**Kick-off memo: four-axis palletizing robot with sack gripper**

Integrators who build bagging lines for cement, salt and minerals buy their robots from catalogues. They have asked us for a floor-mounted arm that takes filled sacks off a conveyor and stacks them on pallets. We plan 200 a year.

**The work**
- Payload 120 kg at the tool flange, gripper included. Sacks weigh up to 60 kg.
- Filled sacks are up to 370 mm wide, 150 mm thick and 600 to 800 mm long. They are woven and dusty.
- The customers' take-off conveyors have 50 mm rollers at 83 mm pitch, with 60 mm free below the roller tops.
- Reach at the flange is at least 2.5 m from the waist axis.
- Sacks are set down from 0.15 to 1.3 m above the floor, at 1.2 to 1.9 m from the waist axis, turned to any angle.
- Conveyor and pallets stand round the robot within 300°.
- 600 sacks an hour, with a 90° swing each way, two shifts a day.
- The sack stays level within 1°. The flange repeats within 1 mm.

**What it connects to**
- Our floor plate: four M20 anchors, 400 by 456 mm apart.
- Tool face to ISO 9409-1-125-6-M10, since some customers fit their own grippers.
- 400 V three-phase, 8 kW, and air at 0.7 MPa.

**Site and safety**
- The robot works behind a fence. Electrical enclosures are to IP54.
- If the power fails, no axis may drop and the sack must stay gripped.
- Complete mass is at most 1,100 kg, for the hoists and upper floors that customers have.

**Cost**
Works cost is at most 20,000 dollars, complete with gripper but without cabinet. Small shops must be able to service it with ordinary tools.

Please come back with a layout, the drives and a first check against this list.

The designer's answer:

## What a 60 kg sack asks of the arm

The worst static case is full payload at full reach. The worst case for the gripper is a full-speed swing there, which throws the sack outward. An emergency stop roughly doubles the static loads.

I take a lower arm of 1,250 mm and a forearm of 1,130 mm. The shoulder stands 265 mm ahead of the waist axis and the flange 220 mm ahead of the wrist pivot. With 150° between the arms, shoulder to wrist is 2,299 mm, so the flange reaches 265 + 2,299 + 220 = 2,784 mm.

## Choices that fix the layout

| Question | Taken | Rejected | Why it loses |
|---|---|---|---|
| Level flange | two parallelograms | a motor at the wrist | It holds 120 × 9.81 × 0.22 = 259 N m all day. A drive of 15 kg there adds 170 N m at the elbow |
| Elbow drive | on the elbow axis | motor at the shoulder, with a rod | On a 250 mm crank the rod carries 7,130 / 0.25 = 28.5 kN at peak, through two more joints |
| Shoulder balance | gas spring | counterweight | 2,100 N m at 0.5 m needs 430 kg, which breaks the mass limit |
| Grip | two combs that reach between the rollers | suction cups | Woven, dusty sacks leak and clog them |
| Large pieces | sand castings | weldments | Ribs, bosses and hollows come with the pattern. A weldment is cut, fitted and welded 200 times a year before the same milling |

The elbow drive weighs 68 kg and costs the shoulder about 810 N m at full reach. The gas spring more than returns that.

## Two parallelograms and a rocker

A rear link runs from a post on the turntable to a rocker at the elbow. An upper link runs from the rocker to the wrist. The front crank, at (-275, 250) from the elbow, is angled so that the upper link keeps a lever of about 170 mm at both ends of the forearm's travel. The payload then pulls it with 259 / 0.17 = 1.5 kN. The rear link's lever falls to 107 mm with the arm fully back, which gives 2.4 kN.

The rear link is bowed by 152 mm, so it bends under load and is iron. The upper link is straight and can be aluminium. Each link end has a preloaded pair of tapered roller bearings, because play there would tilt the sack. Bores 0.2 mm out of place in both links tilt it 0.2 / 107 + 0.2 / 170 rad = 0.17°.

## Torque, axis by axis

| Axis | Needed | Rated / peak | Top speed |
|---|---|---|---|
| Waist | about 3,400 N m for 90° in 2 s at full reach: 2,150 kg m² (estimate) × 1.57 rad/s² | 3,136 / 7,840 N m | 126°/s |
| Shoulder | about 6,000 N m held (estimate), 2,700 of it payload | 4,452 / 11,130 N m | 113°/s |
| Elbow | payload 1,330 N m, about 1,900 in all | 2,851 / 7,128 N m | 111°/s |
| Tool | about 50 N m for 90° in 1 s: 8 kg m² (estimate) × 6.3 rad/s² | 412 / 1,030 N m | 222°/s |

The gas spring takes up to 2,100 N m off the shoulder and leaves its drive at most 4,300 N m by estimate. A stronger spring would overload the shoulder reducer's main bearing. This one tilts it with 4,200 N m and the waist's peak torque with 6,700, against 11,000 allowed.

The waist reducer is hollow and rated for 20,580 N m of tilting. The loaded arm brings about 8,000. Its motor stands aside and drives a 32:128 gear pair, so the centre stays free for cables. The gears have 0.2 mm of backlash. At full reach that is 0.2 / 128 / 35.6 × 2,784 = 0.12 mm, so their flanks need no grinding.

## Iron near the floor, aluminium far out

Ductile iron is the cheaper metal, and the cost aim keeps it in all large castings up to the elbow. Forearm, upper link and wrist are aluminium, because their weight works on the long lever. The cost aim also puts one motor frame on three axes and one bearing set in all four link ends.

| Pieces | Material | Process |
|---|---|---|
| Base, turntable, post, balancer cheek, lower arm, rocker, rear link | ductile iron | sand cast, milled, bored |
| Forearm, upper link, wrist housing, waist motor stool | A356 | sand cast, milled, bored |
| Waist gear and pinion | 16MnCr5 | turned, hobbed, case-hardened |
| Link pins and washers, rocker and wrist shafts, spring pins | 42CrMo4 | turned; bearing seats ground |
| Cable tube, sleeves, spacers, caps, covers, tool flange; comb shafts | C45; 42CrMo4 | turned |
| Spring eyes; waist stop | C45; S355 | milled |
| Boxes, covers, brackets, swing arms | S235 | laser-cut, some bent |
| Comb levers; clamp angle | S235 | milled; sawn |
| Spool; hangers; deck, cylinder brackets, beam ends; collars | 6061-T6 | turned; milled; laser-cut; turned |
| Gripper beams | 6063-T6 | sawn profile |
| Tines; rails; shims | stainless 304 | bent; sawn; laser-cut |
| Gaskets; harness guard; battery board | foam; PVC; FR4 | laser-cut; sawn; etched |

Sand casting asks for draft, 3 mm of stock on machined faces, and openings that carry the cores. The lower arm is a hollow beam 160 mm wide with walls of about 12 mm, and 28 mm on the far side at the hub. The cheek that carries it meets the turntable in a 20 mm fillet, because the arm's whole moment turns that corner.

## Holding the sack in a fast swing

Sixteen tines at 83 mm pitch pass between the rollers with 6.5 mm on each side. They dip 39 mm below the roller tops as they close.

At full reach and speed the sack pushes outward with 60 × 2.2² × 2.78 = 807 N, 0.21 m below the comb's shaft. That is 170 N m. The sack's weight adds about 17, and the comb's own mass about 22. A 63 mm cylinder at 0.7 MPa pulls 1,960 N on a 107 mm lever, about 210 N m, so the only reserve is the sack's friction on the tines. A 50 mm cylinder gives about 123 and would let go.

Friction alone mustn't keep a sack from flying, so the controller must hold the waist to 90°/s with one in the combs, which is the peak of a 2 s swing. That limit isn't in the model yet. With the outward push and the swing's own 1.57 rad/s² both on one comb, it then needs 60 × 2.78 × √(1.57⁴ + 1.57²) × 0.21 + 17 + 13 = 132 N m, and the stop at a power failure has to be tested from that speed.

A comb that stalls as it opens puts about 290 MPa on its shaft by estimate. C45 yields at 305, a margin of only 5% on a part that carries the sack. The shafts are therefore quenched and tempered 42CrMo4, which yields above 600.

## Where each axis stops

The waist meets a steel post. Peak torque puts 7,840 / 0.232 = 34 kN on it, 59 mm above its foot, which gives 147 MPa in a 42 by 44 section. A full-speed overrun brings 2,150 × 2.2² / 2 = 5.2 kJ and bends the post, which is then renewed. It takes 5.6 kJ before the lug can pass, only 8% more on an estimated inertia, so the inertia must be worked out and a trial post bent before release.

Shoulder and elbow have polyurethane buffers. A forearm rising past 15° above level trips a two-channel switch, well before the upper link's dead point. The tool axis has only the controller's limit.

## Bought parts and lines

Motors with brakes and encoders, cycloidal reducers, gas spring, cylinders, valve, bearings, seals and connectors are bought. Seven lines rise through a 70 mm tube in the waist, with a slack loop on the base's floor that spreads the twist. Waist and shoulder motors have their own cables. The rest passes a junction box and goes on as one 44 mm harness.

## Building and servicing it

1. Cable tube and stop go into the base. The waist gear's bearing covers the gear's screws, so gear and bearing are built on the reducer's centre gear before they enter the reducer.
2. Turntable, post, shoulder drive and lower arm follow, then forearm, rocker, wrist and links.
3. The gas spring is pinned uncharged, the balancer cheek slides onto its pin, and the spring is filled.
4. Waist motor, boxes and harness come next. The gripper's frame goes on before its cylinders and combs, which would block its screws.

Every reducer has a grease inlet and outlet, and every link cap a nipple. Four screws free the encoder batteries. Gauge pins zero each axis.

## Check against the brief

| Target | Verdict |
|---|---|
| 120 kg with gripper, 60 kg sack | Gripper 54 + sack 60 = 114 kg. The hold at 120 kg isn't shown: the shoulder drive needs up to 4,300 of its rated 4,452 N m, a margin of 3% on an estimate. The sum must be redone with the arm's weighed masses, and a stronger motor fitted if it fails |
| Sack 370 × 150 mm | Met: 410 mm between uprights, 162 mm under the levers at their lowest, and tines along 601 mm of its 600 to 800 |
| Rollers at 83 mm | Met: 6.5 mm free beside each tine, and a dip of 39 mm with 60 free |
| Reach 2.5 m | Met: 2.78 m |
| Set down at 0.15 to 1.3 m | Met: open tines clear 1.5 m at both 1.2 and 1.9 m out. At 0.15 m high and 1.2 m out the arms stand 35° apart, with 25° allowed |
| Any sack angle; 300° swing | Met: tool ±360°, waist 340° |
| 600 sacks an hour | To be tested. Two swings of 2 s leave 2 s of the 6 s cycle for the grip, and load the waist with 3,400 × √(4/6) = 2,800 N m on average (r.m.s.), against 3,136 rated. Life at two shifts a day isn't shown, and has to be worked out for reducers, bearings and harness |
| Level within 1°, repeat within 1 mm | To be tested |
| Floor plate, tool face, 400 V, air | Met: the M20 holes are 400 by 456 mm apart, the motors are for 400 V, and air coupling and cylinders bear 1 MPa. The tool flange is turned to 160 mm, the standard's rim. 150 would carry the screws but fall 10 short of it; grippers centre on the 80 mm pilot |
| 8 kW | To be tested over a real cycle |
| IP54 | To be tested; base and junction box have gaskets and grommets |
| Power failure | Axes met: every motor has a brake, the shoulder's holding 72 × 159 = 11,400 N m against 6,000, and the elbow's 44 × 162 = 7,100 against 1,900. Grip to be tested: the valve keeps its position and its inlet check valve traps the air, but a stop from 90°/s at full reach loads the combs beyond the swing itself, by an amount to be worked out first |
| 1,100 kg | Met by estimate, about 900 kg; to be weighed |
| Ordinary service tools | Missed at the gas spring, which needs nitrogen and a filling set. A set must come with each robot, and isn't in the model yet: do you accept it as a service tool? The rest is to be tested |
| 20,000 dollars | Not costed |

Weak spots, of which all but the last stay open:
- The shoulder reducer's bearing has only 1% left if spring and waist peak coincide, without the arm's weight. The waist drive's peak torque must be capped lower.
- The shoulder's buffers stop a slow overrun only. From full speed the controller must brake first, so larger buffers or safety limit switches are needed.
- The shared forearm limit has a switch at its upper end only, and no hard stop. The lower end needs a switch too.
- In the fastest swing at full reach the comb's cylinder has no reserve but the sack's friction. The grip is to be tested at the 90°/s allowed with a sack.
- The gripper's six M10 screws hold 6 × 20 kN × 0.15 × 62.5 mm = 1,125 N m by friction, against a peak of 1,030. Should friction fall to 0.1, the 10 mm dowel beside them takes the other 280 N m at 57 MPa.

design.py (build123d, millimetres) builds the pieces and their assembly, and ends with product, the parts list, where each made piece names the folder of its shop programs. Its other words: bodies: what moves as one, the first standing still; joins: how the copies of a body hold; joints: a tree, each at 0 in the pose drawn; stops: copies that meet at the end of a range; loops: pins that close a linkage; couples: gears, screws, belts and cables; cables: drawn only; order: each copy with the way it comes from, and how far; show: about six seconds of the product at work; stands: false if it is held, hung or bolted down; mounted: what a wall, door or bench holds; slings: cloth or cord fast to two bodies; carries: the load of its use; yearly: how many are made in a year; spec: the ratings, loads, sizes and flows of such a product; drives: what moves each axis; tools: tool points with their payload. Part 1 of 6:

FILE: design.py
"""Four-axis palletizing robot, 120 kg, with a sack gripper."""
import math
from collections import namedtuple
from functools import cache

from build123d import *


# ---------------------------------------------------------------- axes
# Pieces of the arm lie in their XY plane, with Z (called w) across the arm, toward the harness side.
SHOULDER_X, SHOULDER_Z = -265, 790
LOWER_LENGTH, LOWER_ANGLE = 1250, 60
FORE_LENGTH, FORE_ANGLE = 1130, 207
REAR_CRANK, FRONT_CRANK = (305, 250), (-275, 250)  # short sides of the two parallelograms
TOOL_X, TOOL_DROP, TOOL_ANGLE = -220, 234, -3  # tool flange, from the wrist pivot
WAIST_RANGE, SHOULDER_RANGE, ELBOW_RANGE, FORE_HIGHEST = (-170, 170), (-5, 115), (-117, 8), 165  # the controller's limits
OVERRUN = 1  # degrees from a limit to its buffer

# ---------------------------------------------------------------- shop sizes
DRAFT, STOCK, LEAD_IN = 1.5, 3, 0.5
SLIP, TIGHT = 0.04, 0.02  # play of a located fit; interference of a bearing ring (k5, N7)
CORD, GROOVE = 2, (2.7, 1.5)  # O-rings of the drives, and width and depth of their grooves: squeezed by a fifth to a quarter
THIN_CORD, THIN_GROOVE = 1.5, (2, 1.25)  # O-rings of caps, covers and the cable tube
PLUG, SHIM, ZERO_PIN = 14, 0.5, 12  # the grease plugs' fine thread; the middle one of a set of shims; the gauge pin that zeroes an axis
PITCH = {3: 0.5, 4: 0.7, 5: 0.8, 6: 1, 8: 1.25, 10: 1.5, 12: 1.75, PLUG: 1.5, 16: 2, 20: 2.5, 32: 1.5}
CORE_HOLE = {3: 2.5, 4: 3.3, 5: 4.2, 6: 5, 8: 6.8, 10: 8.5, 12: 10.2, PLUG: 12.5, 16: 14, 20: 17.5, 32: 30.5}
CLEAR = {3: 3.4, 4: 4.5, 5: 5.5, 6: 6.6, 8: 9, 10: 11, 12: 13.5, 16: 17.5, 20: 22}
FINE_CLEAR = {6: 6.4, 12: 13, 16: 17}  # the fine series of ISO 273, in the reducers' cases
HEAD = {3: 5.5, 4: 7, 5: 8.5, 6: 10, 8: 13, 10: 16, 12: 18, 16: 24}
KEY = {3: 2.5, 4: 3, 5: 4, 6: 5, 8: 6, 10: 8, 12: 10, 16: 14}
SPOT = {4: 8, 5: 10, 6: 11, 8: 15, 10: 18, 12: 20, 16: 26, 20: 44}
UP, DOWN = Vector(0, 0, 1), Vector(0, 0, -1)
EAST, WEST, NORTH, SOUTH = Vector(1, 0, 0), Vector(-1, 0, 0), Vector(0, 1, 0), Vector(0, -1, 0)
SIDE, FLIP = Location(Plane.XZ), Rot(180, 0, 0)


# ---------------------------------------------------------------- drawing aids
def polar(r, angle, centre=(0, 0)):
    return centre[0] + r * math.cos(math.radians(angle)), centre[1] + r * math.sin(math.radians(angle))


def ring(diameter, count, first=0, centre=(0, 0)):
    """Points on a bolt circle."""
    return [polar(diameter / 2, first + 360 * k / count, centre) for k in range(count)]


def level(points, z, frame=Location()):
    """Plane points at height z of a frame."""
    return [(frame * Pos(p[0], p[1], z)).position for p in points]


def eye(x, y, r):
    """A round that an outline wraps; a plain (x, y, r) is a corner rounded with r."""
    return x, y, r, "eye"


def tangents(rounds):
    """The outward direction of the straight that leaves each round (x, y, signed radius)."""
    pairs = zip(rounds, rounds[1:] + rounds[:1])
    return [math.atan2(b[1] - a[1], b[0] - a[0]) - math.acos((a[2] - b[2]) / math.dist(a[:2], b[:2])) for a, b in pairs]


def corner_arcs(marks, inset=0.0, z=0.0):
    """Start, middle and end of the arc at each mark; at a sharp corner the three are one."""
    if len(marks) == 1:
        return [[Vector(*polar(marks[0][2] - inset, a, marks[0]), z) for a in (0, 180, 360)]]
    out = tangents([(m[0], m[1], m[2] if len(m) == 4 else 0) for m in marks])
    arcs = []
    for k, (x, y, r, *is_eye) in enumerate(marks):
        turn = (out[k] - out[k - 1]) % math.tau
        if not is_eye:
            turn = (turn + math.pi) % math.tau - math.pi
            r = math.copysign(r, turn)
            back, mid = r / math.cos(turn / 2), out[k - 1] + turn / 2
            x, y = x - back * math.cos(mid), y - back * math.sin(mid)
        reach, angles = r - inset, (out[k - 1], out[k - 1] + turn / 2, out[k])
        if r == 0 or reach * turn <= 0:
            reach, angles = reach / math.cos(turn / 2), [angles[1]] * 3
        arcs.append([Vector(x + reach * math.cos(a), y + reach * math.sin(a), z) for a in angles])
    return arcs


def outline(marks, inset=0.0, z=0.0):
    """A face of straights and tangent arcs through corners and eyes, given anticlockwise."""
    if len(marks) == 1:
        return Face(Wire.make_circle(marks[0][2] - inset, Plane((*marks[0][:2], z))))
    arcs, edges = corner_arcs(marks, inset, z), []
    for arc, following in zip(arcs, arcs[1:] + arcs[:1]):
        if arc[0] != arc[1]:
            edges.append(Edge.make_three_point_arc(*arc))
        edges.append(Edge.make_line(arc[2], following[0]))
    return Face(Wire(edges))


def box_marks(x0, y0, x1, y1, r):
    return [(x0, y0, r), (x1, y0, r), (x1, y1, r), (x0, y1, r)]


def centred(size, r, at=(0, 0)):
    return box_marks(at[0] - size[0] / 2, at[1] - size[1] / 2, at[0] + size[0] / 2, at[1] + size[1] / 2, r)


def drafted(marks, wide, narrow, edge=0, draft=DRAFT, end_marks=None):
    """A cast boss or pocket, from its outline at z = wide to z = narrow, where its edge is rounded."""
    inset = abs(narrow - wide) * math.tan(math.radians(draft))
    body = Solid.make_loft([outline(marks, 0, wide).outer_wire(), outline(end_marks or marks, inset, narrow).outer_wire()], ruled=True)
    return body.fillet(edge, body.faces().sort_by(Axis.Z)[-1 if narrow > wide else 0].edges()) if edge else body


def slab(marks, low, parting, high, edge=0, draft=DRAFT):
    """A cast body that is drafted both ways from its parting."""
    return drafted(marks, parting, low, edge, draft).fuse(drafted(marks, parting, high, edge, draft)).clean()


def prism(marks, low, high):
    return Solid.extrude(outline(marks, 0, low), (0, 0, high - low))


def rod(d, low, high, at=(0, 0)):
    return Solid.make_cylinder(d / 2, high - low, Plane((*at, low)))


def block(x0, x1, y0, y1, z0, z1):
    return Solid.make_box(x1 - x0, y1 - y0, z1 - z0, Plane((x0, y0, z0)))


def turned(profile):
    """A solid of revolution about Z from (radius, z) points."""
    return Solid.revolve(Face(Wire.make_polygon([(r, 0, z) for r, z in profile])), 360, Axis.Z)


def bush(bore, outside, low, high, edge=LEAD_IN):
    """The profile of a ring with four broken edges."""
    a, b = bore / 2, outside / 2
    return [(a + edge, low), (b - edge, low), (b, low + edge), (b, high - edge), (b - edge, high), (a + edge, high), (a, high - edge), (a, low + edge)]


def groove(r, ring_bore, start, end):
    """The profile of an O-ring's groove in a spigot of radius r."""
    return [(r, start), (ring_bore / 2, start), (ring_bore / 2, end), (r, end)]


# A machined hole. kind: "drill", "tap", "ream", "sink" (90 degree), "flat" (spot face, recess) or "seat" (H7, with a lead-in).
Bore = namedtuple("Bore", "at along d depth kind")


def bores(kind, points, along, d, depth):
    return [Bore(Vector(p), Vector(along), d, depth, kind) for p in points]


def spot_faces(points, along, d, above):
    """Flat recesses whose floors lie at the points."""
    return bores("flat", [Vector(p) - along * above for p in points], along, d, above)


def sealed_pilot(at, along, d, depth):
    """A recess for the O-ring that a flange squeezes, and the pilot under it."""
    width, sunk = GROOVE
    return bores("flat", [at], along, d + 2 * width, sunk) + bores("seat", [Vector(at) + along * sunk], along, d, depth - sunk)


def tap_drill_depth(hole):
    return hole.depth + 3 * PITCH[hole.d]


def bore_solid(hole):
    r, depth = hole.d / 2, hole.depth
    if hole.kind == "tap":
        core, deep = CORE_HOLE[hole.d] / 2, tap_drill_depth(hole)
        profile = [(0, 0), (r, 0), (r, depth), (core, depth), (core, deep), (0, deep + 0.6 * core)]
    elif hole.kind == "sink":
        profile = [(0, 0), (r, 0), (0, r)]
    elif hole.kind == "seat":
        profile = [(0, 0), (r + LEAD_IN, 0), (r, LEAD_IN), (r, depth), (0, depth)]
    else:
        profile = [(0, 0), (r, 0), (r, depth), (0, depth + (0 if hole.kind == "flat" else 0.6 * r))]
    return Location(Plane(hole.at, z_dir=hole.along)) * turned(profile)


def machine(part, holes):
    """Cuts the holes from the part that is being built, those of one kind and size together."""
    for size in dict.fromkeys((h.kind, h.d, tuple(h.along)) for h in holes):
        add([bore_solid(h) for h in holes if (h.kind, h.d, tuple(h.along)) == size], mode=Mode.SUBTRACT)


def threads_of(holes):
    """The tapped holes of a bought unit, as the product lists them."""
    return [{"male": False, "d": h.d, "pitch": PITCH[h.d], "from": tuple(h.at), "to": tuple(h.at + h.along * h.depth)} for h in holes if h.kind == "tap"]


def folded(section, thickness, radius, low, high):
    """Bent sheet from z = low to high. section: the corners of one face; the metal lies to its left."""
    points = [Vector(*p, low) for p in section]
    ways = [(b - a).normalized() for a, b in zip(points, points[1:])]
    lefts = [UP.cross(w) for w in ways]
    back = [p + (a + b) * (thickness / (1 + a.dot(b))) for p, a, b in zip(points, lefts[:1] + lefts, lefts + lefts[-1:])]
    face = Face(Wire.make_polygon(points + back[::-1]))
    for k in range(1, len(points) - 1):
        outside = ways[k - 1].cross(ways[k]).Z > 0
        for corner, r in ((points[k], radius + thickness * outside), (back[k], radius + thickness * (not outside))):
            face = face.fillet_2d(r, [face.vertices().sort_by_distance(corner)[0]])
    return Solid.extrude(face, (0, 0, high - low))


def gear_face(module, teeth, backlash, z):
    """An involute spur gear of 20 degrees, with a tooth on +X."""
    pitch, angle = module * teeth / 2, math.radians(20)
    base, root, tip = pitch * math.cos(angle), pitch - 1.25 * module, pitch + module

    def flank(r, side, middle):
        roll = math.acos(min(base / r, 1))
        half = (math.pi * module / 2 - backlash) / (2 * pitch) + math.tan(angle) - angle - math.tan(roll) + roll
        return Vector(r * math.cos(middle + side * half), r * math.sin(middle + side * half), z)

    edges = []
    for k in range(teeth):
        middle = math.tau * k / teeth
        rising, falling = ([flank(r, side, middle) for r in (root, pitch - 0.2 * module, tip)] for side in (-1, 1))
        edges += [Edge.make_three_point_arc(*rising), Edge.make_line(rising[2], falling[2]), Edge.make_three_point_arc(*falling[::-1]),
                  Edge.make_line(falling[0], flank(root, -1, middle + math.tau / teeth))]
    return Face(Wire(edges))


# ---------------------------------------------------------------- bought drives: catalogue sizes
def clusters(first, big, big_circle, small, small_circle):
    """An output face with three clusters of three large screws, each inside an arc of six small ones."""
    middles = [first + 120 * k for k in range(3)]
    inner = [polar(big_circle / 2 - back, a + aside) for a in middles for back, aside in ((0, -12), (24, 0), (0, 12))]
    return {big: inner, small: [polar(small_circle / 2, a + 11 * (k - 2.5)) for a in middles for k in range(6)]}


# A reducer's output face is z = 0, and its motor lies toward +z.
Reducer = namedtuple("Reducer", "name output case flange flange_z flange_t length case_m case_points output_points bore motor_z ratio kg")
WAIST_REDUCER = Reducer("hollow cycloidal reducer size 320, 3136 N m, tilting moment 20580 N m", 300, 350, 408, 63, 20, 102, 16, ring(380, 8, 22.5),
                        {16: ring(250, 12, 15)}, 102, None, 35.61, 80)
SHOULDER_REDUCER = Reducer("cycloidal reducer RV-500N", 250, 284, 325, 36, 24, 137, 12, ring(305, 16, 11.25), clusters(-28, 16, 176, 10, 222), 53, 173, 159, 57)
ELBOW_REDUCER = Reducer("cycloidal reducer RV-380N", 222, 253, 295, 20, 23, 131, 12, ring(274, 16, 11.25), clusters(0, 12, 168, 10, 200), 53, 167, 162, 44)
WRIST_REDUCER = Reducer("cycloidal reducer RV-42N", 118, 133, 159, 20, 20, 66, 6, ring(146, 16, 11.25), {8: ring(100, 12, 15)}, 38, 130, 81, 6.3)

# A motor's flange face is z = 0, its shaft points to -z, and its plugs lie toward +x.
Motor = namedtuple("Motor", "name side spigot circle m flange_t shaft shaft_length stator brake cap cap_length torque kg")
MOTOR_NAME = "AC servo motor {} flange {} kW 400 V with shaft seal, thermal protector, 24 V brake of {} N m and absolute encoder"
WAIST_MOTOR = Motor(MOTOR_NAME.format(180, 4.4, 44), 180, 114.3, 200, 12, 18, 35, 65, 225, 65, 120, 50, 28, 30)
SHOULDER_MOTOR = WAIST_MOTOR._replace(name=MOTOR_NAME.format(180, 5.5, 72), stator=255, torque=35, kg=35)
ELBOW_MOTOR = WAIST_MOTOR._replace(name=MOTOR_NAME.format(180, 3.5, 44), stator=170, torque=22, kg=24)
WRIST_MOTOR = Motor(MOTOR_NAME.format(130, 1.5, 12), 130, 110, 145, 8, 12, 22, 55, 150, 55, 90, 45, 7.2, 9)
MOTOR_RPM, GEAR_EFFICIENCY = 3000, 0.8  # top speed; the motors' kW are rated at 1500, the wrist's at 2000
SPIGOT_LENGTH, MOTOR_WALL, GREASE_INLET = 5, 31, (0, 106)
SHAFT_SEAL_Z = 4  # the floor of the seal's seat in a motor's flange; the lip faces the reducer's grease
CASE_GROOVE, CARRIER_RING = 5, 158  # from a case's flange to its O-ring; bore of the O-ring in the hollow reducer's output face
CASE_BACK, INPUT_BEARING, INPUT_BEARING_Z = 8, (100, 125, 13), 81  # from the output face to the case; the bearing of the hollow reducer's input
OUTPUT_TAP = {8: 13, 10: 19, 12: 22, 16: 28}  # depth of the threads in a reducer's output face

# ---------------------------------------------------------------- base
FOOT, FOOT_TOP, NECK_TOP, NECK_STEP, NECK_RING = 570, 38, 318, 280, 382
BASE_CONE = [(262, -STOCK), (259, 88), (203, 215), (200, NECK_STEP), (195, NECK_TOP + STOCK)]
BASE_ROOM = [(247, -STOCK), (245, 84), (189, 211), (187, 243)]
WAIST_SEAT_Z, BASE_CEILING = 273, 246
NECK_BORE, NECK_FLOOR = WAIST_REDUCER.case + 8, WAIST_SEAT_Z + CASE_BACK - 3  # machined, 4 round and 3 under the turning case
BOX_END, BOX_HALF, BOX_TOP = 388, 175, 232
BOX_ROOM = BOX_END - 16, 134
ANCHORS, ANCHOR_PAD, FOOT_EARTH = [(x * 200, y * 228) for x in (-1, 1) for y in (-1, 1)], (76, 3), (143, -FOOT / 2, 10)
# Four DIN 580 eyebolts of 700 kg each lift the robot; their rings of 63 turn clear of the connector box.
LIFTING_HOLES, EYEBOLT, EYEBOLT_COLLAR = [(x * 264, y * 210) for x in (-1, 1) for y in (-1, 1)], 16, 36
STOP_SEAT_Z, STOP_FOOT_TOP, STOP_STEP, STOP_TOP, STOP_RADIUS, STOP_ROOT = 234, 270, 315, 340, 232, 4
STOP_SECTION, STOP_BLADE, STOP_PAD, STOP_PAD_Z = (42, 44), (42, 26), (36, 20, 4), 329  # post, tip and pads
STOP_HALF, STOP_SCREWS = 48, [(x, y) for x in (270, 302) for y in (-28, 28)]
STOP_FOOT = box_marks(STOP_RADIUS - STOP_SECTION[0] / 2, -STOP_HALF, 318, STOP_HALF, 4)
STOP_SLOT, STOP_CHEEKS, STOP_BOSS_Z = (203, 345, STOP_HALF + 0.1), (74, 256), 206  # the foot is keyed between two cheeks, over a thickened ceiling
WAIST_ZERO, ZERO_BOSS_TOP, ZERO_NUB = (259, -72), 272, (384, 417)  # at waist 0 the gauge pin goes through the turntable's nub into the base's boss
PANEL = Location(Plane((BOX_END, 0, 116), x_dir=(0, 1, 0), z_dir=(1, 0, 0)))  # the connector plate's seat
PANEL_SIZE, PANEL_T, PANEL_OPENING = (334, 216), 5, (290, 170)
PANEL_SCREWS = [(x * 156, y * 97) for x in (-1, 0, 1) for y in (-1, 1)]
# A bulkhead housing: its place, the span of its screws, and its pins' diameter and grid. Sizes 24B and 16B, so that the plugs can't be swapped
Socket = namedtuple("Socket", "at span pin grid")
POWER_SOCKET, SIGNAL_SOCKET = SOCKETS = Socket((-55, 45), 130, 6, (17, 15, 6, 2)), Socket((-55, -35), 103, 1.6, (6, 5, 12, 6))
SOCKET_SCREWS = [(s.at[0] + a * s.span / 2, s.at[1] + b * 16) for s in SOCKETS for a in (-1, 1) for b in (-1, 1)]
AIR_INLET, EARTH_STUD, EARTH_SCREW, LUG_T = (-128, 5), (120, -62), (290, 85), 1
BOX_CEILING, BASE_CLAMP, CLAMP_BORE, CLAMP_RISE = BOX_TOP - 14, (205, 40), 38, 45  # a clamp grips the cables on each side of the waist
WAIST_LINES = [(12, 20), (7, -23), (12, 106), (7, 63), (15, 177), (12, -113), (10, -61)]  # diameter, and place on the clamps' lining
WAIST_WAYS = [(*polar((CLAMP_BORE - d) / 2, angle), d) for d, angle in WAIST_LINES]
FLOOR_R, FLOOR_END, FLOOR_HALF, FLOOR_REBATE = 264, BOX_END - 9, 154, 12  # a sheet in a rebate of the sole shuts the base
FLOOR = [eye(0, 0, FLOOR_R), (240, -FLOOR_HALF, 20), (FLOOR_END, -FLOOR_HALF, 16), (FLOOR_END, FLOOR_HALF, 16), (240, FLOOR_HALF, 20)]
FLOOR_SCREWS = [polar(FLOOR_R - 8, angle) for angle in range(40, 321, 40)] + [(FLOOR_END - 16, side * (FLOOR_HALF - 10)) for side in (-1, 1)]
BOARD_AT, BOARD_SIZE, BOARD_T, BOARD_GAP = (86, 18), (100, 90), 1.6, 9
HATCH_SIZE, HATCH_T, HATCH_OPENING = (136, 126), 3, (108, 98)  # the battery board comes out on this hatch
HATCH_SCREWS = [(x * 61, y * 56) for x in (-1, 1) for y in (-1, 1)]
BOARD_HOLES, BOARD_PLUG = [(x * 45, y * 40) for x in (-1, 1) for y in (-1, 1)], (-40, 20)
BOARD_CELLS, CELL_PEGS = [(-26, -2), (-26, -24)], [(2.75, 6), (49.25, -6)]  # plus ends and pegs of two Keystone 2460 AA holders

# ---------------------------------------------------------------- waist
TUBE, TUBE_BORE, TUBE_FLANGE, TUBE_SEAT_Z, TUBE_TOP = 80, 70, 130, 261, 421
TUBE_SCREWS, TUBE_SPIGOT, TUBE_GROOVE_Z, TUBE_SEAL = ring(108, 4, 45), 10, 256, (TUBE, 100, 7)
TUBE_LID_R, TUBE_LID_SCREWS = 54, ring(138, 2, 48)
MODULE, PINION_TEETH, GEAR_TEETH = 2, 32, 128
BACKLASH = 0.1  # off each tooth, with room for the quench: the flanks aren't ground after it
GEAR_Z, GEAR_WIDTH, GEAR_BORE, GEAR_PILOT, GEAR_SCREWS = 378, 20, TUBE + 4, 100, ring(124, 6)
GEAR_BEARING, GEAR_BEARING_Z, GEAR_SHOULDER = (100, 125, 13), 399, 105  # 61820; its outer ring slides in the turntable
WAVE_SPRING, WAVE_STRIP, WAVES = (114, 124, 3), 0.8, 6  # bore, outside and fitted height; it preloads both bearings, and takes up 1 either way
WAIST_INLET, WAIST_OUTLET = (-30, 139), (0, 201, 260)  # grease goes in beside the gear, down through the reducer, and out through the base
PINION_ANGLE = 45
PINION_AT = polar(MODULE * (PINION_TEETH + GEAR_TEETH) / 2, PINION_ANGLE)
PINION_SHAFT, PINION_STUB_Z = 50, 486
PINION_BEARING, PINION_BEARING_Z, PINION_FLOAT = (PINION_SHAFT, 80, 16), (414, 463.5), 0.5  # two 6010, whose outer rings slide in one bore
CIRCLIP, CIRCLIP_GROOVE = (47, 57, 2), 2.15  # DIN 471 for a shaft of 50
COUPLING, COUPLING_HUB, COUPLING_GAP, COUPLING_SCREW, COUPLING_SCREW_Z = 65, 35, 20, (8, 10), 15  # jaw coupling, size 28
PINION_TOP = PINION_STUB_Z + COUPLING_HUB
STOOL_TOP, STOOL_PILOT, STOOL_SPIGOT, STOOL_DATUM = 604, 90, 7, (226, 45)
STOOL_PLAY = 0.1  # of the milled spigot in its pilot: it takes at most a fifth of the gears' backlash

# ---------------------------------------------------------------- turntable
TABLE_R, TABLE_UNDER, TABLE_TOP, TABLE_SIDE, GEAR_CEILING = 258, 344, 422, 198, 402
TABLE_FACED_FROM, GEAR_ROOM_R = -55, 152
LUG_SPAN, LUG_Z, LUG_ANGLE = (209, 256), 320, 9.5  # the waist's lug meets a pad flat, that many degrees short of a half turn
ANGLE_X, ANGLE_Y, ANGLE_LEGS, ANGLE_T, ANGLE_SCREWS, ANGLE_CLAMP_Z = (-38, 12), 55, (40, 80), 6, [(-27, 81), (1, 81)], 474
TABLE_GROOVE, GROOVE_END, TABLE_CORE = (208, 234, 376), 183, TUBE_SEAL[1] - 2 * STOCK  # cored under the rim, and round the cable tube
CHEEK_NEAR, CHEEK_FAR, SHOULDER_W = 10, -135, 35
CHEEK_ROOT = 20  # the fillet through which the cheek leads the arm's moment into the table
CHEEK = [(-250, 385, 10), (-88, 385, 10), eye(SHOULDER_X, SHOULDER_Z, 178), (-382, 642, 200), (-298, 425, 25)]
# The shoulder's buffers meet two lugs, whose faces lie beside the arm's centre line at the ends of its range.
BACK_STOP, FRONT_STOP, STOP_ASIDE = LOWER_ANGLE + SHOULDER_RANGE[0] - OVERRUN, LOWER_ANGLE + SHOULDER_RANGE[1] + OVERRUN, 53.6
FRONT_FACE, BACK_FACE = ([(*polar(STOP_ASIDE, angle + side, polar(r, angle, (SHOULDER_X, SHOULDER_Z))), 6) for r in span]
                         for angle, side, span in ((FRONT_STOP, 90, (140, 238)), (BACK_STOP, -90, (238, 150))))
# The front lug runs on to cover the whole face of its buffer
CHEEK_LUGS = [[(-385, 640, 10), *FRONT_FACE, (-472, 684, 14)], [(-110, 780, 10), (-64, 884, 10), *BACK_FACE]]
ZERO_RADIUS, ZERO_ANGLE, ZERO_POSE = 192, 202.5, 48  # at shoulder 48 the gauge pin goes through the arm's ear into the front lug
CHEEK_WINDOW = box_marks(-262, 512, -194, 570, 24)
CHEEK_POCKET = [(-266, 432, 15), (-118, 432, 15), (-106, 722, 12), (-200, 613, 140), (-354, 633, 12)]
SIDE_SCREWS = [(x, 392) for x in (-140, -98, -47, 0, 47, 98, 140)]  # between the reducer's screws

# ---------------------------------------------------------------- post, balancer cheek and gas spring
POST_EYE = SHOULDER_X + REAR_CRANK[0], SHOULDER_Z + REAR_CRANK[1]
SPRING_FOOT, SPRING_HEAD = (200, 638), (75, 168)  # on the turntable; on the lower arm
FORK = (35, 75, 195, 225)  # the faces of both forks that hold the gas spring
FORK_PAD, FORK_GAP = 56, (FORK[1] + 3, FORK[2] - 3)  # a machined pad on each inner face
POST_FAR, POST_PARTING, POST_FOOT, POST_FOOT_TOP = 38, 56, (4, 140), 450
POST = [(62, 430, 8), (202, 430, 8), (186, 560, 60), eye(*SPRING_FOOT, 47), (168, 720, 80), (172, 900, 300), (118, 1052, 40), eye(*POST_EYE, 42),
        (42, 920, 300), (26, 775, 200), (64, 560, 300)]
POST_SLOT = [(82, 803, 8), (106, 803, 8), (104, 900, 200), eye(74, 962, 9), (84, 890, 200)]
POST_PADS = (POST_FAR - 2, FORK[1] + 5)  # the foot's top is faced outside these
POST_SCREWS, POST_DOWELS, POST_DOWEL = [(x, w) for x in (84, 178) for w in (20, 112)], [(131, 20), (131, 112)], (12, 24)
BALANCER_CHEEK = [(-168, 366, 14), (160, 366, 14), (160, 770, 6), (50, 776, 130), (-80, 665, 230), (-172, 450, 200)]
BALANCER_EAR = [(120, 515, 8), (190, 515, 6), (194, 556, 40), eye(*SPRING_FOOT, 47), (200, 704, 40), (186, 773, 22), (120, 770, 8)]
BALANCER_POCKET = [(-120, 500, 20), (125, 500, 20), (125, 735, 20), (45, 738, 90), (-55, 645, 180)]
CHEEK_FACE, CHEEK_CABLE_HOLE = 231, (68, 464, 56)
SPRING_PIN, SPRING_PIN_HEAD, SPRING_PIN_SCREWS = 40, (84, 6), ring(66, 4, 45)
SPRING_TUBE, SPRING_ROD, SPRING_TUBE_END, SPRING_STROKE = 95, 50, 385, (-110, 30)
SPRING_EYE, SPRING_EYE_LENGTH, SPRING_EYE_T, SPRING_STUD = 88, 75, 36, (20, 26)
SPHERICAL = (40, 62, 28, 22)  # GE 40 UK

# ---------------------------------------------------------------- junction box and harness
JUNCTION_X, JUNCTION_Z, JUNCTION_DEPTH, JUNCTION_SKIRT, SHEET = (-165, 117), (402, 498), 96, 372, 2
JUNCTION_SCREWS = [(x, 384) for x in (-120, -24, 72)] + [(x, 478) for x in (-120, 32)]
LID_SCREWS = [(x, z) for x in (JUNCTION_X[0] + 14, JUNCTION_X[1] - 14) for z in (420, 480)]
LID_RETURN, LID_LEG, JUNCTION_PLATE, GASKET_T, GASKET_GAP = 24, 16, 5, 3, 2  # the foam gasket is squeezed by a third
GROMMET, ROOF_HOLE = 44, (40, -265)
TRAY_WAYS, ROOF_WAYS = [(9, -4, 15), (-2, 10, 12), (-7, -9, 10)], [(0, 9, 15), (-7, -6, 12), (9, -6, 10)]  # power, signals and air in each grommet
TERMINAL_SCREWS, TERMINAL_RAIL = [(-134, 450), (22, 450)], (170, 35, 7.5, 1)  # top-hat rail to EN 60715
# Count, pitch, length and height: end stop, power and earth terminals, partition, double-deck signal terminals, end stop
TERMINALS = [(1, 6, 45, 35), (9, 8.2, 58, 44), (1, 2, 68, 50), (16, 3.5, 65, 43), (1, 6, 45, 35)]
TRAY_STUD, LID_STUD = (JUNCTION_X[0], -280, 465), (-100, 465)  # earth
CLINCH = {4: (5.4, 7.9, 2), 6: (8.7, 11, 4)}  # shank, body and height of a self-clinching nut
HOOD_X, HOOD_TOP, HOOD_FRONT, HOOD_TAB, HOOD_SCREWS = (-69, 82), 578, 296, (-48, 20, 600), [(-32, 591), (4, 591)]
HOOD_PILLARS, HOOD_HOLDER = [(72, 512), (72, 564)], (-40, 538)
HARNESS, GUARD, GUARD_SLIT, GUARD_SPAN, GUARD_V = 44, 54, 3, (282, 988), 32
SADDLE_W, SADDLE_T, SADDLE_SIZE, SADDLE_TONGUE = 235, 5, (138, 62), (82, 22)
SADDLES, SADDLE_SCREWS, BANDS = [(433, 180), (837, 0)], [(-45, 0), (45, 0)], (88, 138)
ARM_COVER_AT, ARM_COVER_SIZE, ARM_COVER_W = (695, 84), (136, 66), 232
ARM_COVER_SCREWS = [(x * 59, y * 24) for x in (-1, 1) for y in (-1, 1)]
BRACKET_SCREWS, BRACKET_X, BRACKET_SPAN, BRACKET_T, BRACKET_REACH = [(-216, 259), (-188, 245)], -150, (272, 342), 3, 66
BRACKET = [(-228, 251), (-190, 231), (-156, 243), (-156, 342), (-184, 342), (-204, 288), (-228, 284)]
HOLDER_SCREWS, HOLDER_RISE = [(-18, 0), (18, 0)], 34
HARNESS_START = HOOD_HOLDER[0] + 25, HOOD_HOLDER[1], CHEEK_FACE + HOLDER_RISE
FORE_HOLDERS = [(215, -20, 0), (720, -18, 0)]

# ---------------------------------------------------------------- lower arm
ARM_FAR, ARM_PARTING, ARM_NEAR, ARM_WALL = 70, 115, 230, 12
HUB_FAR, HUB_FLOOR, HUB_R, HUB_POCKET = 29, 69, 172, 280
ELBOW_W, ELBOW_PLATE = 105, (99, 133)
CASE_RELIEF = 2  # faced off the arm, so that it runs 4 clear of each reducer's case
ARM_ZERO, ARM_CLAMP = polar(ZERO_RADIUS, ZERO_ANGLE - LOWER_ANGLE - ZERO_POSE), (1150, -134)  # the lug has a hole to clamp it by
ARM_BEAM = [(330, -42, 300), (1000, -52, 150), eye(LOWER_LENGTH, 0, 130), (1190, 172, 200), (245, 184, 250), eye(*SPRING_HEAD, 62)]
ARM_FLANK = polar(185, 203, ARM_BEAM[0])  # the beam's back wall runs out to the hub's rim
ARM_OUTLINE = [(-6, 95, 150), (28, -42, 70), (*ARM_FLANK, 90), *ARM_BEAM]
ARM_CROWN = [(-6, 95, 150), (32, -28, 70), (175, -48, 150), (320, -6, 300), (1000, -10, 150), eye(LOWER_LENGTH, 20, 110), (1190, 172, 200), (245, 184, 250),
             eye(*SPRING_HEAD, 62)]
ARM_BACK = [eye(0, 0, HUB_R), *ARM_BEAM, eye(*ARM_ZERO, 17)]
ARM_HAUNCH, ROOT_WALL, ROOT_FILLETS = (270, 500), 28, (28, 10)  # the far wall sweeps out to the hub and thickens; the fork's far and near fillet
HUB_RIBS, HUB_RIB = (88, 208, 328), 28  # between the clusters of screws
ARM_SLOT = [(-215, -215, 120), (200, -215, 40), (200, 118, 40), (148, 168, 40), (140, 285, 40), (-215, 285, 200)]
ARM_WINDOW = [(42, -6, 22), (168, -18, 36), (192, 112, 40), (128, 130, 40), (36, 98, 26)]
ARM_SCOOP = [(1132, -260, 20), (1480, -260, 20), (1480, 260, 20), (1250, 260, 20), (1132, 35, 90)]
ARM_LUG = [(985, -30, 10), (1058, -116, 12), (1044, -138, 5), (1080, -172, 8), (1290, -112, 60), (1200, 0, 10)]
ARM_WINDOWS = [(490, 72), ARM_COVER_AT, (960, 70)]  # core prints on the far side

# ---------------------------------------------------------------- forearm, rocker, links
FORE_HALF, FORE_HUB, FORE_TIP, FORE_WALL, FORE_PANEL = 55, 153, 56, 13, 49
FOREARM = [eye(0, 0, 144), (140, -150, 300), (1050, -68, 200), eye(FORE_LENGTH, 0, 54), (1040, 46, 300), (260, 106, 300)]
FORE_RECESS = [(185, -110, 14), (1002, -38, 14), (1006, 16, 14), (185, 66, 14)]
FORE_ROOM = [(70, -133, 12), (140, -134, 200), (1096, -46, 14), (1096, 34, 14), (260, 92, 200), (70, 118, 12)]
ELBOW_ZERO = (176, 78)  # at elbow 0 the gauge pin goes through the forearm into the lower arm's far wall
FORE_WINDOW = box_marks(450, -42, 554, 6, 18)
FORE_PRINTS = [box_marks(280, -50, 370, 10, 20), box_marks(860, -28, 930, 6, 15)]  # on the far side
ROCKER_W, ROCKER_PARTING, ROCKER_WEB, ROCKER_HUB_W = (205, 265), 216, 224, 182
ROCKER = [eye(0, 0, 58), (102, 98, 210), eye(*REAR_CRANK, 50), (12, 152, 400), eye(*FRONT_CRANK, 50), (-120, 62, 400)]
ROCKER_POCKET = [(-58, 36, 12), (0, 74, 50), (46, 42, 12), (92, 110, 110), (250, 202, 12), (240, 256, 12), (12, 136, 380), (-222, 252, 12), (-238, 194, 12),
                 (-118, 80, 200)]
ROCKER_BOSS, ROCKER_CLAMPS = (85, 136), [(222, 216), (-208, 206)]  # the web is clamped through two holes of its own
ROCKER_SHAFT_FLANGE, ROCKER_SHAFT_SCREWS, ROCKER_SHAFT_PILOT = (98, 15), ring(80, 6, 15), 40
ROCKER_SHOULDER, COVER_SPIGOT = 195, 5  # the cups are clamped between the two
PIVOT_BEARING, PIVOT_SEAL, PIVOT_NUT = (50, 80, 20), (60, 80, 8), (50, 70, 11)  # 32010, lip seal, bearing nut
PIVOT_CUP, ROCKER_SEAL = 15.5, (60, 75, 8)
COVER, COVER_T, COVER_SCREWS = 106, 16, ring(92, 6, 30)
LINK_W, LINK_EYE, LINK_BODY = (140, 200), 48, 25
REAR_WIDTH, REAR_BOW, UPPER_WIDTH = 72, 152, 56
REAR_PADS, UPPER_PADS = (98, 420, 788, 1160), [FORE_LENGTH / 2 + 242 * k for k in range(-2, 3)]
EYE_LENGTH, EYE_GAP, LINK_PIN = 60, 5, 30
LINK_BEARING, LINK_SEAL, LINK_WASHER = (30, 55, 17), (38, 52, 7), (13, 48, 10)  # 32006, its lip seal and the pin's washer
LINK_SEAT, LINK_CUP = 46, 13  # from the cap's face to the shoulder
CONE_RING, CUP_RING, LINK_GAP = (30.1, 37), (47, 54.9), 8  # a matched pair's ground rings: they set its preload and carry the screw's force
CAP, CAP_T, CAP_SCREWS = 80, 4, ring(68, 4, 45)

# ---------------------------------------------------------------- end stops of the arm
# A buffer: diameter, height, thread and length of its stud.
Buffer = namedtuple("Buffer", "d height m stud")
BUFFER, SHOULDER_BUFFER = Buffer(36, 12, 8, 10), Buffer(50, 20, 10, 14)
# A dog is a cast block on an arm's face: its place, its section, the w of its root and tip, and the size, the w and the sides of its buffers.
Dog = namedtuple("Dog", "place section root tip buffer w sides", defaults=(None, None, ()))
# The shoulder's dog meets the turntable's lugs. The drive's peak torque puts 27 MPa on a buffer, and the dog stays elastic up to 290 kN.
SHOULDER_DOG = Dog(Pos(210, 0), (54, 70), HUB_FAR + 5, -46, SHOULDER_BUFFER, -18, (1, -1))
FOLD_DOG = Dog(Pos(939, -14) * Rot(0, 0, -28.5), (38, 48), ARM_FAR + 10, -2, BUFFER, 20, (1,))  # meets the forearm's edge as the elbow folds
# As the elbow opens, the forearm's dog meets one on the lower arm's lug: no stop leads the elbow's torque into the levelling links.
DOG_RADIUS, DOG_ANGLE = 185, -151
FORE_DOG = Dog(Rot(0, 0, DOG_ANGLE) * Pos(DOG_RADIUS, 0), (42, 54), 0, ELBOW_PLATE[0] - 4, BUFFER, 75, (-1,))
OPEN_ANGLE = FORE_ANGLE - LOWER_ANGLE + ELBOW_RANGE[0] - OVERRUN + DOG_ANGLE
OPEN_DOG = Dog(Pos(LOWER_LENGTH, 0) * Rot(0, 0, OPEN_ANGLE) * Pos(DOG_RADIUS, -61), (42, 50), ARM_PARTING, 56)
# If the forearm rises past its limit, a vane on the rocker trips a switch on it, and the brakes stop it 10 degrees short of the links' dead point.
SWITCH_RADIUS, SWITCH_ANGLE, SWITCH, SWITCH_GAP, SWITCH_SCREWS = 180, -66, (30, 46, 14), 4, [(0, -17), (0, 17)]
SWITCH_BOSS = Dog(Rot(0, 0, SWITCH_ANGLE) * Pos(SWITCH_RADIUS, 0), (42, 54), 0, 84)
VANE = Dog(Rot(0, 0, FORE_HIGHEST - OVERRUN + SWITCH_ANGLE) * Pos(SWITCH_RADIUS - 4, -24), (30, 42), ROCKER_PARTING, SWITCH_BOSS.tip + SWITCH[2] + SWITCH_GAP)

# ---------------------------------------------------------------- wrist
WRIST_R, WRIST_ROOM, WRIST_FORK, WRIST_UNDER, WRIST_BARREL = 95, 85, 60, -82, 82
WRIST_PROFILE = [(-335, WRIST_UNDER, 6), (-100, WRIST_UNDER, 150), eye(0, 0, 68), (-150, 74, 225), (-234, 262, 8), (-335, 262, 6)]
WRIST_WINDOW = [(-200, 14, 14), (-66, 16, 6), (-70, 48, 6), (-142, 64, 90), (-205, 144, 12)]
HORN = [(95, -256, 62, 46, 20, 25), (160, -262, 72, 50, 26, 18), (215, -272, 97, 40, 24, 6), (252, -275, 104, 36, 23, 0)]  # height, centre, half axes, turn
HORN_W, HORN_WALL = (75, 135), 68  # the wall under the horn is thickened inward, up to the motor
WRIST_CLIP_HOLES, HORN_CLIP_HOLE = [polar(61, angle) for angle in (0, 22)], (280, 127)  # tapped for the user's hose clips; angle and w on the horn's eye
TOOL_FLANGE, TOOL_FLANGE_T, TOOL_PILOT, TOOL_SCREWS = 160, 34, 80, ring(125, 6)  # face to ISO 9409-1-125-6-M10
TOOL_DOWEL = polar(62.5, 30)
TOOL_DRAIN, DRAIN_ANGLE, DRAIN_Z = 33, 210, 22  # spent grease leaves through the carrier, and a plug in the flange's rim
TOOL_ZERO, FLANGE_ZERO_Z, BARREL_ZERO_Z = 8, 22, 50  # at tool 3 a gauge's two pins enter flange and barrel, one over the other

# ---------------------------------------------------------------- gripper, from the tool flange's face
SPOOL_LENGTH, SPOOL_TUBE, SPOOL_BORE, SPOOL_FLANGE_T = 98, 104, 66, 13
SPOOL_SCREWS, SPOOL_DOWELS, SPOOL_DOWEL = ring(125, 6, 30), ring(85, 2), (8, 20)
SPOOL_DOWEL_DEPTH, SPOOL_SLOT_ROOM = 12, 1  # the second dowel stands in a slot, with that room each way along the line of the two
DECK, DECK_T = (337, 520), 12
BEAM, BEAM_X, BEAM_LENGTH, BEAM_END_T = 45, 146, 550, 5
BEAM_HOLES = [(x * 16, y * 16) for x in (-1, 1) for y in (-1, 1)]
COMB_SHAFT, COMB_SHAFT_LENGTH, COMB_Y, COMB_Z = 25, 470, 165, -206
HANGER_T, HANGER_R, HANGER_SCREWS, HANGER_BEARING = 30, 32, (-20, 20), (25, 47, 12)
SWING_X, SWING_T, SWING_HUB = 186, 25, 38
TINES, TINE_PITCH, TINE_BAR, TINE_OUT, TINE_TOP, TINE_BOTTOM, TINE_TIP, TINE_BEND = 8, 83, (20, 10), 50, -104, -296, -135, 15
RAILS, RAIL_BAR = (-114, -222), (20, 10)
LEVER_X, CYLINDER_TAIL, LEVER_TIP, LEVER_T, LEVER_HUB = -65, (-198, -130), (-45, -97), 15, 25  # cylinder, lever and bracket lie in one plane
LEVER_HUB_LENGTH, LEVER_PINS, CROSS_PIN = 50, (-32, -14), (10, 50)  # a stalled comb puts 100 MPa on its cross pins
LEVER_PIN_ANGLE = 50  # the lever's pins lie across the cylinder's pull, so that their holes open where the shaft bends least
CLEVIS_PIN, CLEVIS, CLEVIS_GAP, CLEVIS_BUSH, CLEVIS_CLIP = 16, 32, 16, 18, (12, 23, 1.3)  # pins in double shear, 9 MPa in their bushes
CYLINDER_BORE, CYLINDER_ROD, CYLINDER_STROKE, COMB_SWING = 63, 20, 75, 45
VALVE_AT, VALVE_SCREWS = (0, 135), [(-20, 0), (20, 0)]

# ---------------------------------------------------------------- places, as the robot stands
SHOULDER = SHOULDER_X, SHOULDER_Z
ELBOW = polar(LOWER_LENGTH, LOWER_ANGLE, SHOULDER)
WRIST = polar(FORE_LENGTH, FORE_ANGLE, ELBOW)
at_shoulder, at_rocker, at_wrist = (SIDE * Pos(*p) for p in (SHOULDER, ELBOW, WRIST))
at_lower = at_shoulder * Rot(0, 0, LOWER_ANGLE)
at_fore = at_rocker * Rot(0, 0, FORE_ANGLE)
at_rear = SIDE * Pos(*POST_EYE) * Rot(0, 0, LOWER_ANGLE)
at_upper = at_wrist * Pos(*FRONT_CRANK) * Rot(0, 0, FORE_ANGLE - 180)
in_wrist = Pos(TOOL_X, TOOL_FLANGE_T - TOOL_DROP) * SIDE.inverse()  # the tool reducer's output face, in the wrist housing
at_tool = at_wrist * in_wrist * Pos(0, 0, -TOOL_FLANGE_T) * Rot(0, 0, TOOL_ANGLE)
at_base_clamp = Pos(*BASE_CLAMP, BOX_CEILING) * Rot(0, 0, 90) * FLIP
at_table_clamp = Location(Plane((0, ANGLE_Y, ANGLE_CLAMP_Z), x_dir=UP, z_dir=SOUTH))
shoulder_face, elbow_face = Pos(0, 0, SHOULDER_W) * FLIP, Pos(0, 0, ELBOW_W) * FLIP
elbow_on_arm = Pos(LOWER_LENGTH, 0) * elbow_face
at_stool = Pos(*PINION_AT) * Rot(0, 0, PINION_ANGLE - 90)
spring_way = Vector(*SPRING_FOOT) - Vector(*SHOULDER) - Vector(*SPRING_HEAD).rotate(Axis.Z, LOWER_ANGLE)
SPRING_LENGTH, SPRING_W = spring_way.length, (FORK[1] + FORK[2]) / 2
at_spring = SIDE * Pos(*SPRING_FOOT, SPRING_W) * Rot(0, 0, math.degrees(math.atan2(spring_way.Y, spring_way.X))) * Pos(-SPRING_LENGTH, 0)
cylinder_way = Vector(COMB_Y + LEVER_TIP[0], COMB_Z + LEVER_TIP[1]) - Vector(*CYLINDER_TAIL)
ACROSS = Location(Plane.YZ)  # gripper plates lie across the comb shafts
at_halves = [at_tool * Rot(0, 0, a) for a in (0, 180)]
at_combs = [half * Pos(0, COMB_Y, COMB_Z) * ACROSS for half in at_halves]
at_cylinders = [half * ACROSS * Pos(*CYLINDER_TAIL, LEVER_X) * Rot(0, 0, math.degrees(math.atan2(cylinder_way.Y, cylinder_way.X))) for half in at_halves]


def motor_points(motor):
    return ring(motor.circle, 4, 45)


def draw_screw(motor):
    """The screw that holds an input gear on its motor: thread, and the gear's length under the shaft."""
    return (8, 50) if motor.shaft > 30 else (6, 30)


def case_seat(reducer):
    return reducer.flange_z + reducer.flange_t

def case_holes(reducer, frame, depth):
    """The pilot and the tapped holes that take a reducer's case."""
    way = (frame * Pos(0, 0, 1)).position - frame.position
    return (bores("seat", level([(0, 0)], case_seat(reducer), frame), way, reducer.case, 20)
            + bores("tap", level(reducer.case_points, case_seat(reducer), frame), way, reducer.case_m, depth))


def motor_holes(motor, frame, depth, ports=()):
    """The sealed pilot and the tapped holes that take a motor, and the grease ports beside it."""
    way = frame.position - (frame * Pos(0, 0, 1)).position
    return (sealed_pilot(frame.position, way, motor.spigot, MOTOR_WALL) + bores("tap", level(motor_points(motor), 0, frame), way, motor.m, depth)
            + bores("tap", level(ports, 0, frame), way, PLUG, MOTOR_WALL - 4))


def dog_body(dog):
    return dog.place * drafted(centred(dog.section, 3), dog.root, dog.tip)


def buffer_seats(dog):
    """The buffers stand square on the dog's drafted sides."""
    aside, lean = dog.section[1] / 2 - abs(dog.w - dog.root) * math.tan(math.radians(DRAFT)), math.copysign(DRAFT, dog.tip - dog.root)
    return [dog.place * Pos(0, side * aside, dog.w) * Rot(side * (lean - 90), 0, 0) for side in dog.sides]


def buffer_holes(dog):
    return [Bore(seat.position, seat.position - (seat * Pos(0, 0, 1)).position, dog.buffer.m, dog.buffer.stud + 3, "tap") for seat in buffer_seats(dog)]


def fork_pad(centre, face, finished):
    """The pad round a gas spring's pin, with its stock."""
    way = math.copysign(1, finished - face)
    return drafted([eye(*centre, FORK_PAD / 2)], face - way, finished + way * STOCK, draft=10)


# ================================================================ castings
# Each has its body as cast, with machining stock, and is then machined.
@cache
def base_room():
    """The hollow under the cone and in the connector box."""
    with BuildPart() as room:
        add(turned([(0, -STOCK), *BASE_ROOM, (0, BASE_ROOM[-1][1])]))
        add(prism(box_marks(150, -BOX_ROOM[1], *BOX_ROOM, 16), -STOCK, BOX_CEILING))
        add(drafted(box_marks(246, -54, 326, 54, 16), BOX_CEILING, STOP_BOSS_Z, 3, 10), mode=Mode.SUBTRACT)
        extrude(outline(FLOOR, -2, -STOCK), STOCK + FLOOR_REBATE, dir=UP)
        add(PANEL * prism(box_marks(-PANEL_OPENING[0] / 2, -PANEL_OPENING[1] / 2, PANEL_OPENING[0] / 2, PANEL_OPENING[1] / 2, 14), -60, 20))
        add(rod(TUBE - 2 * STOCK, 200, NECK_STEP))
    return room.part


@cache
def base_body():
    with BuildPart() as body:
        add(drafted(box_marks(-FOOT / 2, -FOOT / 2, FOOT / 2, FOOT / 2, 45), -STOCK, FOOT_TOP, 5))
        for x in (-108, 108):  # datum notches in the foot's edge
            for y in (-1, 1):
                add(drafted(box_marks(x - 44, y * (FOOT / 2 + 10) - 18, x + 44, y * (FOOT / 2 + 10) + 18, 6), FOOT_TOP + 2, 20, draft=3), mode=Mode.SUBTRACT)
        cone = turned([(0, -STOCK), *BASE_CONE, (0, NECK_TOP + STOCK)])
        add(cone.fillet(60, [e for e in cone.edges().filter_by(GeomType.CIRCLE) if 50 < e.center().Z < 250]))
        add(drafted(box_marks(100, -154, 300, 154, 14), -STOCK, BOX_TOP + 8, 8, 1))
        add(drafted(box_marks(280, -BOX_HALF - 3, BOX_END + 25, BOX_HALF + 3, 12), -STOCK, BOX_TOP, 6, 1))
        split(bisect_by=Plane.YZ.offset(BOX_END + STOCK), keep=Keep.BOTTOM)
        add([drafted([eye(*at, ANCHOR_PAD[0] / 2)], FOOT_TOP, FOOT_TOP + ANCHOR_PAD[1], draft=20) for at in ANCHORS])
        (start, end, half), (cheek, top) = STOP_SLOT, STOP_CHEEKS
        add(drafted(box_marks(165, -cheek, 326, cheek, 16), BOX_TOP - 7, top, 3, 3))
        add(drafted(box_marks(start + 2, 2 - half, end - 2, half - 2, 10), top, STOP_SEAT_Z + STOCK, draft=3), mode=Mode.SUBTRACT)
        add(drafted([eye(*WAIST_ZERO, 19)], BOX_TOP, ZERO_BOSS_TOP, 3, 3))
        add(drafted([eye(0, 0, NECK_BORE / 2 - STOCK)], NECK_TOP + STOCK, NECK_FLOOR + STOCK), mode=Mode.SUBTRACT)
        add(drafted([eye(0, 0, WAIST_REDUCER.output / 2 - STOCK)], NECK_FLOOR + STOCK, WAIST_SEAT_Z + STOCK, draft=10), mode=Mode.SUBTRACT)
    return body.part


waist_output = WAIST_REDUCER.output_points[16]
base_seats = (bores("flat", [(0, 0, NECK_TOP)], DOWN, NECK_BORE, NECK_TOP - NECK_FLOOR)
              + bores("seat", [(0, 0, NECK_FLOOR)], DOWN, WAIST_REDUCER.output, NECK_FLOOR - WAIST_SEAT_Z)
              + bores("flat", [(0, 0, WAIST_SEAT_Z)], DOWN, TUBE_FLANGE + 10, WAIST_SEAT_Z - TUBE_SEAT_Z)
              + bores("seat", [(0, 0, TUBE_SEAT_Z)], DOWN, TUBE, 20))
base_top_holes = (bores("drill", level(waist_output, WAIST_SEAT_Z), DOWN, CLEAR[16], 32) + bores("tap", level(TUBE_SCREWS, TUBE_SEAT_Z), DOWN, 6, 11)
                  + bores("tap", level(STOP_SCREWS, STOP_SEAT_Z), DOWN, 16, STOP_SEAT_Z - STOP_BOSS_Z + 4)
                  + bores("ream", level([WAIST_ZERO], ZERO_BOSS_TOP), DOWN, ZERO_PIN, 24))
anchor_seats = level(ANCHORS, FOOT_TOP + ANCHOR_PAD[1] - 2)
base_anchor_holes = spot_faces(anchor_seats, DOWN, SPOT[20], 4) + bores("drill", anchor_seats, DOWN, CLEAR[20], FOOT_TOP + 5)
base_lifting_holes = (spot_faces(level(LIFTING_HOLES, FOOT_TOP - 2), DOWN, EYEBOLT_COLLAR, 4)
                      + bores("tap", level(LIFTING_HOLES, FOOT_TOP - 2), DOWN, EYEBOLT, FOOT_TOP + 3))
base_grease_holes = bores("tap", [WAIST_OUTLET], SOUTH, PLUG, 14) + bores("drill", [WAIST_OUTLET], SOUTH, 12, WAIST_OUTLET[1] - TUBE_FLANGE / 2 - 1)
base_under_holes = spot_faces(level(waist_output, BASE_CEILING), UP, SPOT[16], 4)
base_panel_holes = bores("tap", level(PANEL_SCREWS, 0, PANEL), WEST, 6, 11)
base_earth_holes = bores("tap", [FOOT_EARTH], NORTH, 6, 12)
base_floor_holes = bores("tap", level(FLOOR_SCREWS, FLOOR_REBATE), UP, 5, 10)
base_ceiling_holes = bores("tap", level(HOLDER_SCREWS, 0, at_base_clamp), UP, 6, 13) + bores("tap", level([EARTH_SCREW], BOX_CEILING), UP, 5, 11)


def make_base():
    with BuildPart() as base:
        add(base_body())
        add(base_room(), mode=Mode.SUBTRACT)
        split(bisect_by=Plane.XY)
        split(bisect_by=Plane.XY.offset(NECK_TOP), keep=Keep.BOTTOM)
        split(bisect_by=Plane.YZ.offset(BOX_END), keep=Keep.BOTTOM)
        add(rod(420, NECK_STEP, NECK_TOP + 1) - rod(NECK_RING, NECK_STEP, NECK_TOP + 1), mode=Mode.SUBTRACT)
        start, end, half = STOP_SLOT
        add(prism(box_marks(start, -half, end, half, 10), STOP_SEAT_Z, STOP_CHEEKS[1] + 1), mode=Mode.SUBTRACT)
        machine(base, base_seats + base_top_holes + base_anchor_holes + base_lifting_holes + base_under_holes)
        machine(base, base_panel_holes + base_earth_holes + base_floor_holes + base_ceiling_holes + base_grease_holes)
    return base.part


table_shoulder = at_shoulder * shoulder_face  # the shoulder reducer's output face


@cache
def turntable_rooms():
    """The cored rooms of the waist gears and of the shoulder reducer."""
    seat = WAIST_SEAT_Z + case_seat(WAIST_REDUCER)
    (inner, outer, top), case = TABLE_GROOVE, WAIST_REDUCER.case / 2 - STOCK
    gears = turned([(0, TABLE_UNDER - 5), (outer, TABLE_UNDER - 5), (outer, top - 5), (outer - 5, top), (inner + 5, top), (inner, top - 5),
                    (inner, seat - STOCK), (case, seat - STOCK), (case, seat + 22), (GEAR_ROOM_R, seat + 24), (GEAR_ROOM_R, GEAR_CEILING - 6),
                    (GEAR_ROOM_R - 6, GEAR_CEILING), (TABLE_CORE / 2, GEAR_CEILING), (TABLE_CORE / 2, TABLE_TOP + 12), (0, TABLE_TOP + 12)])
    gears -= [block(-outer - 1, -LUG_SPAN[0], -30, 30, 0, top + 1), block(-outer, outer, -outer - 1, -GROOVE_END, 0, top + 1)]
    seat, floor = case_seat(SHOULDER_REDUCER), SHOULDER_REDUCER.length + 6
    flange, case, pilot = SHOULDER_REDUCER.flange / 2 - 1, SHOULDER_REDUCER.case / 2 - STOCK, SHOULDER_MOTOR.spigot / 2 - STOCK
    reducer = turned([(0, 20), (flange, 20), (flange, seat - STOCK), (case, seat - STOCK), (case, floor - 4), (case - 4, floor), (pilot, floor), (pilot, 180),
                      (0, 180)])
    return gears, table_shoulder * reducer


def waist_lug():
    """A short wedge whose sides each cover a pad. It stays elastic under the 144 kN that bend the stop's post."""
    reach, angle = STOP_BLADE[1] / 2 + STOP_PAD[2], math.radians(LUG_ANGLE)
    near, far = ((-r, r * math.tan(angle) - reach / math.cos(angle)) for r in (LUG_SPAN[0] - 2, LUG_SPAN[1] + 2))
    wedge = prism([(*near, 0), (*far, 0), (far[0], -far[1], 0), (near[0], -near[1], 0)], LUG_Z - 2, TABLE_UNDER + 22)
    return wedge & SIDE * slab(box_marks(-LUG_SPAN[1], LUG_Z, -LUG_SPAN[0], TABLE_UNDER + 20, 3), -30, 0, 30)
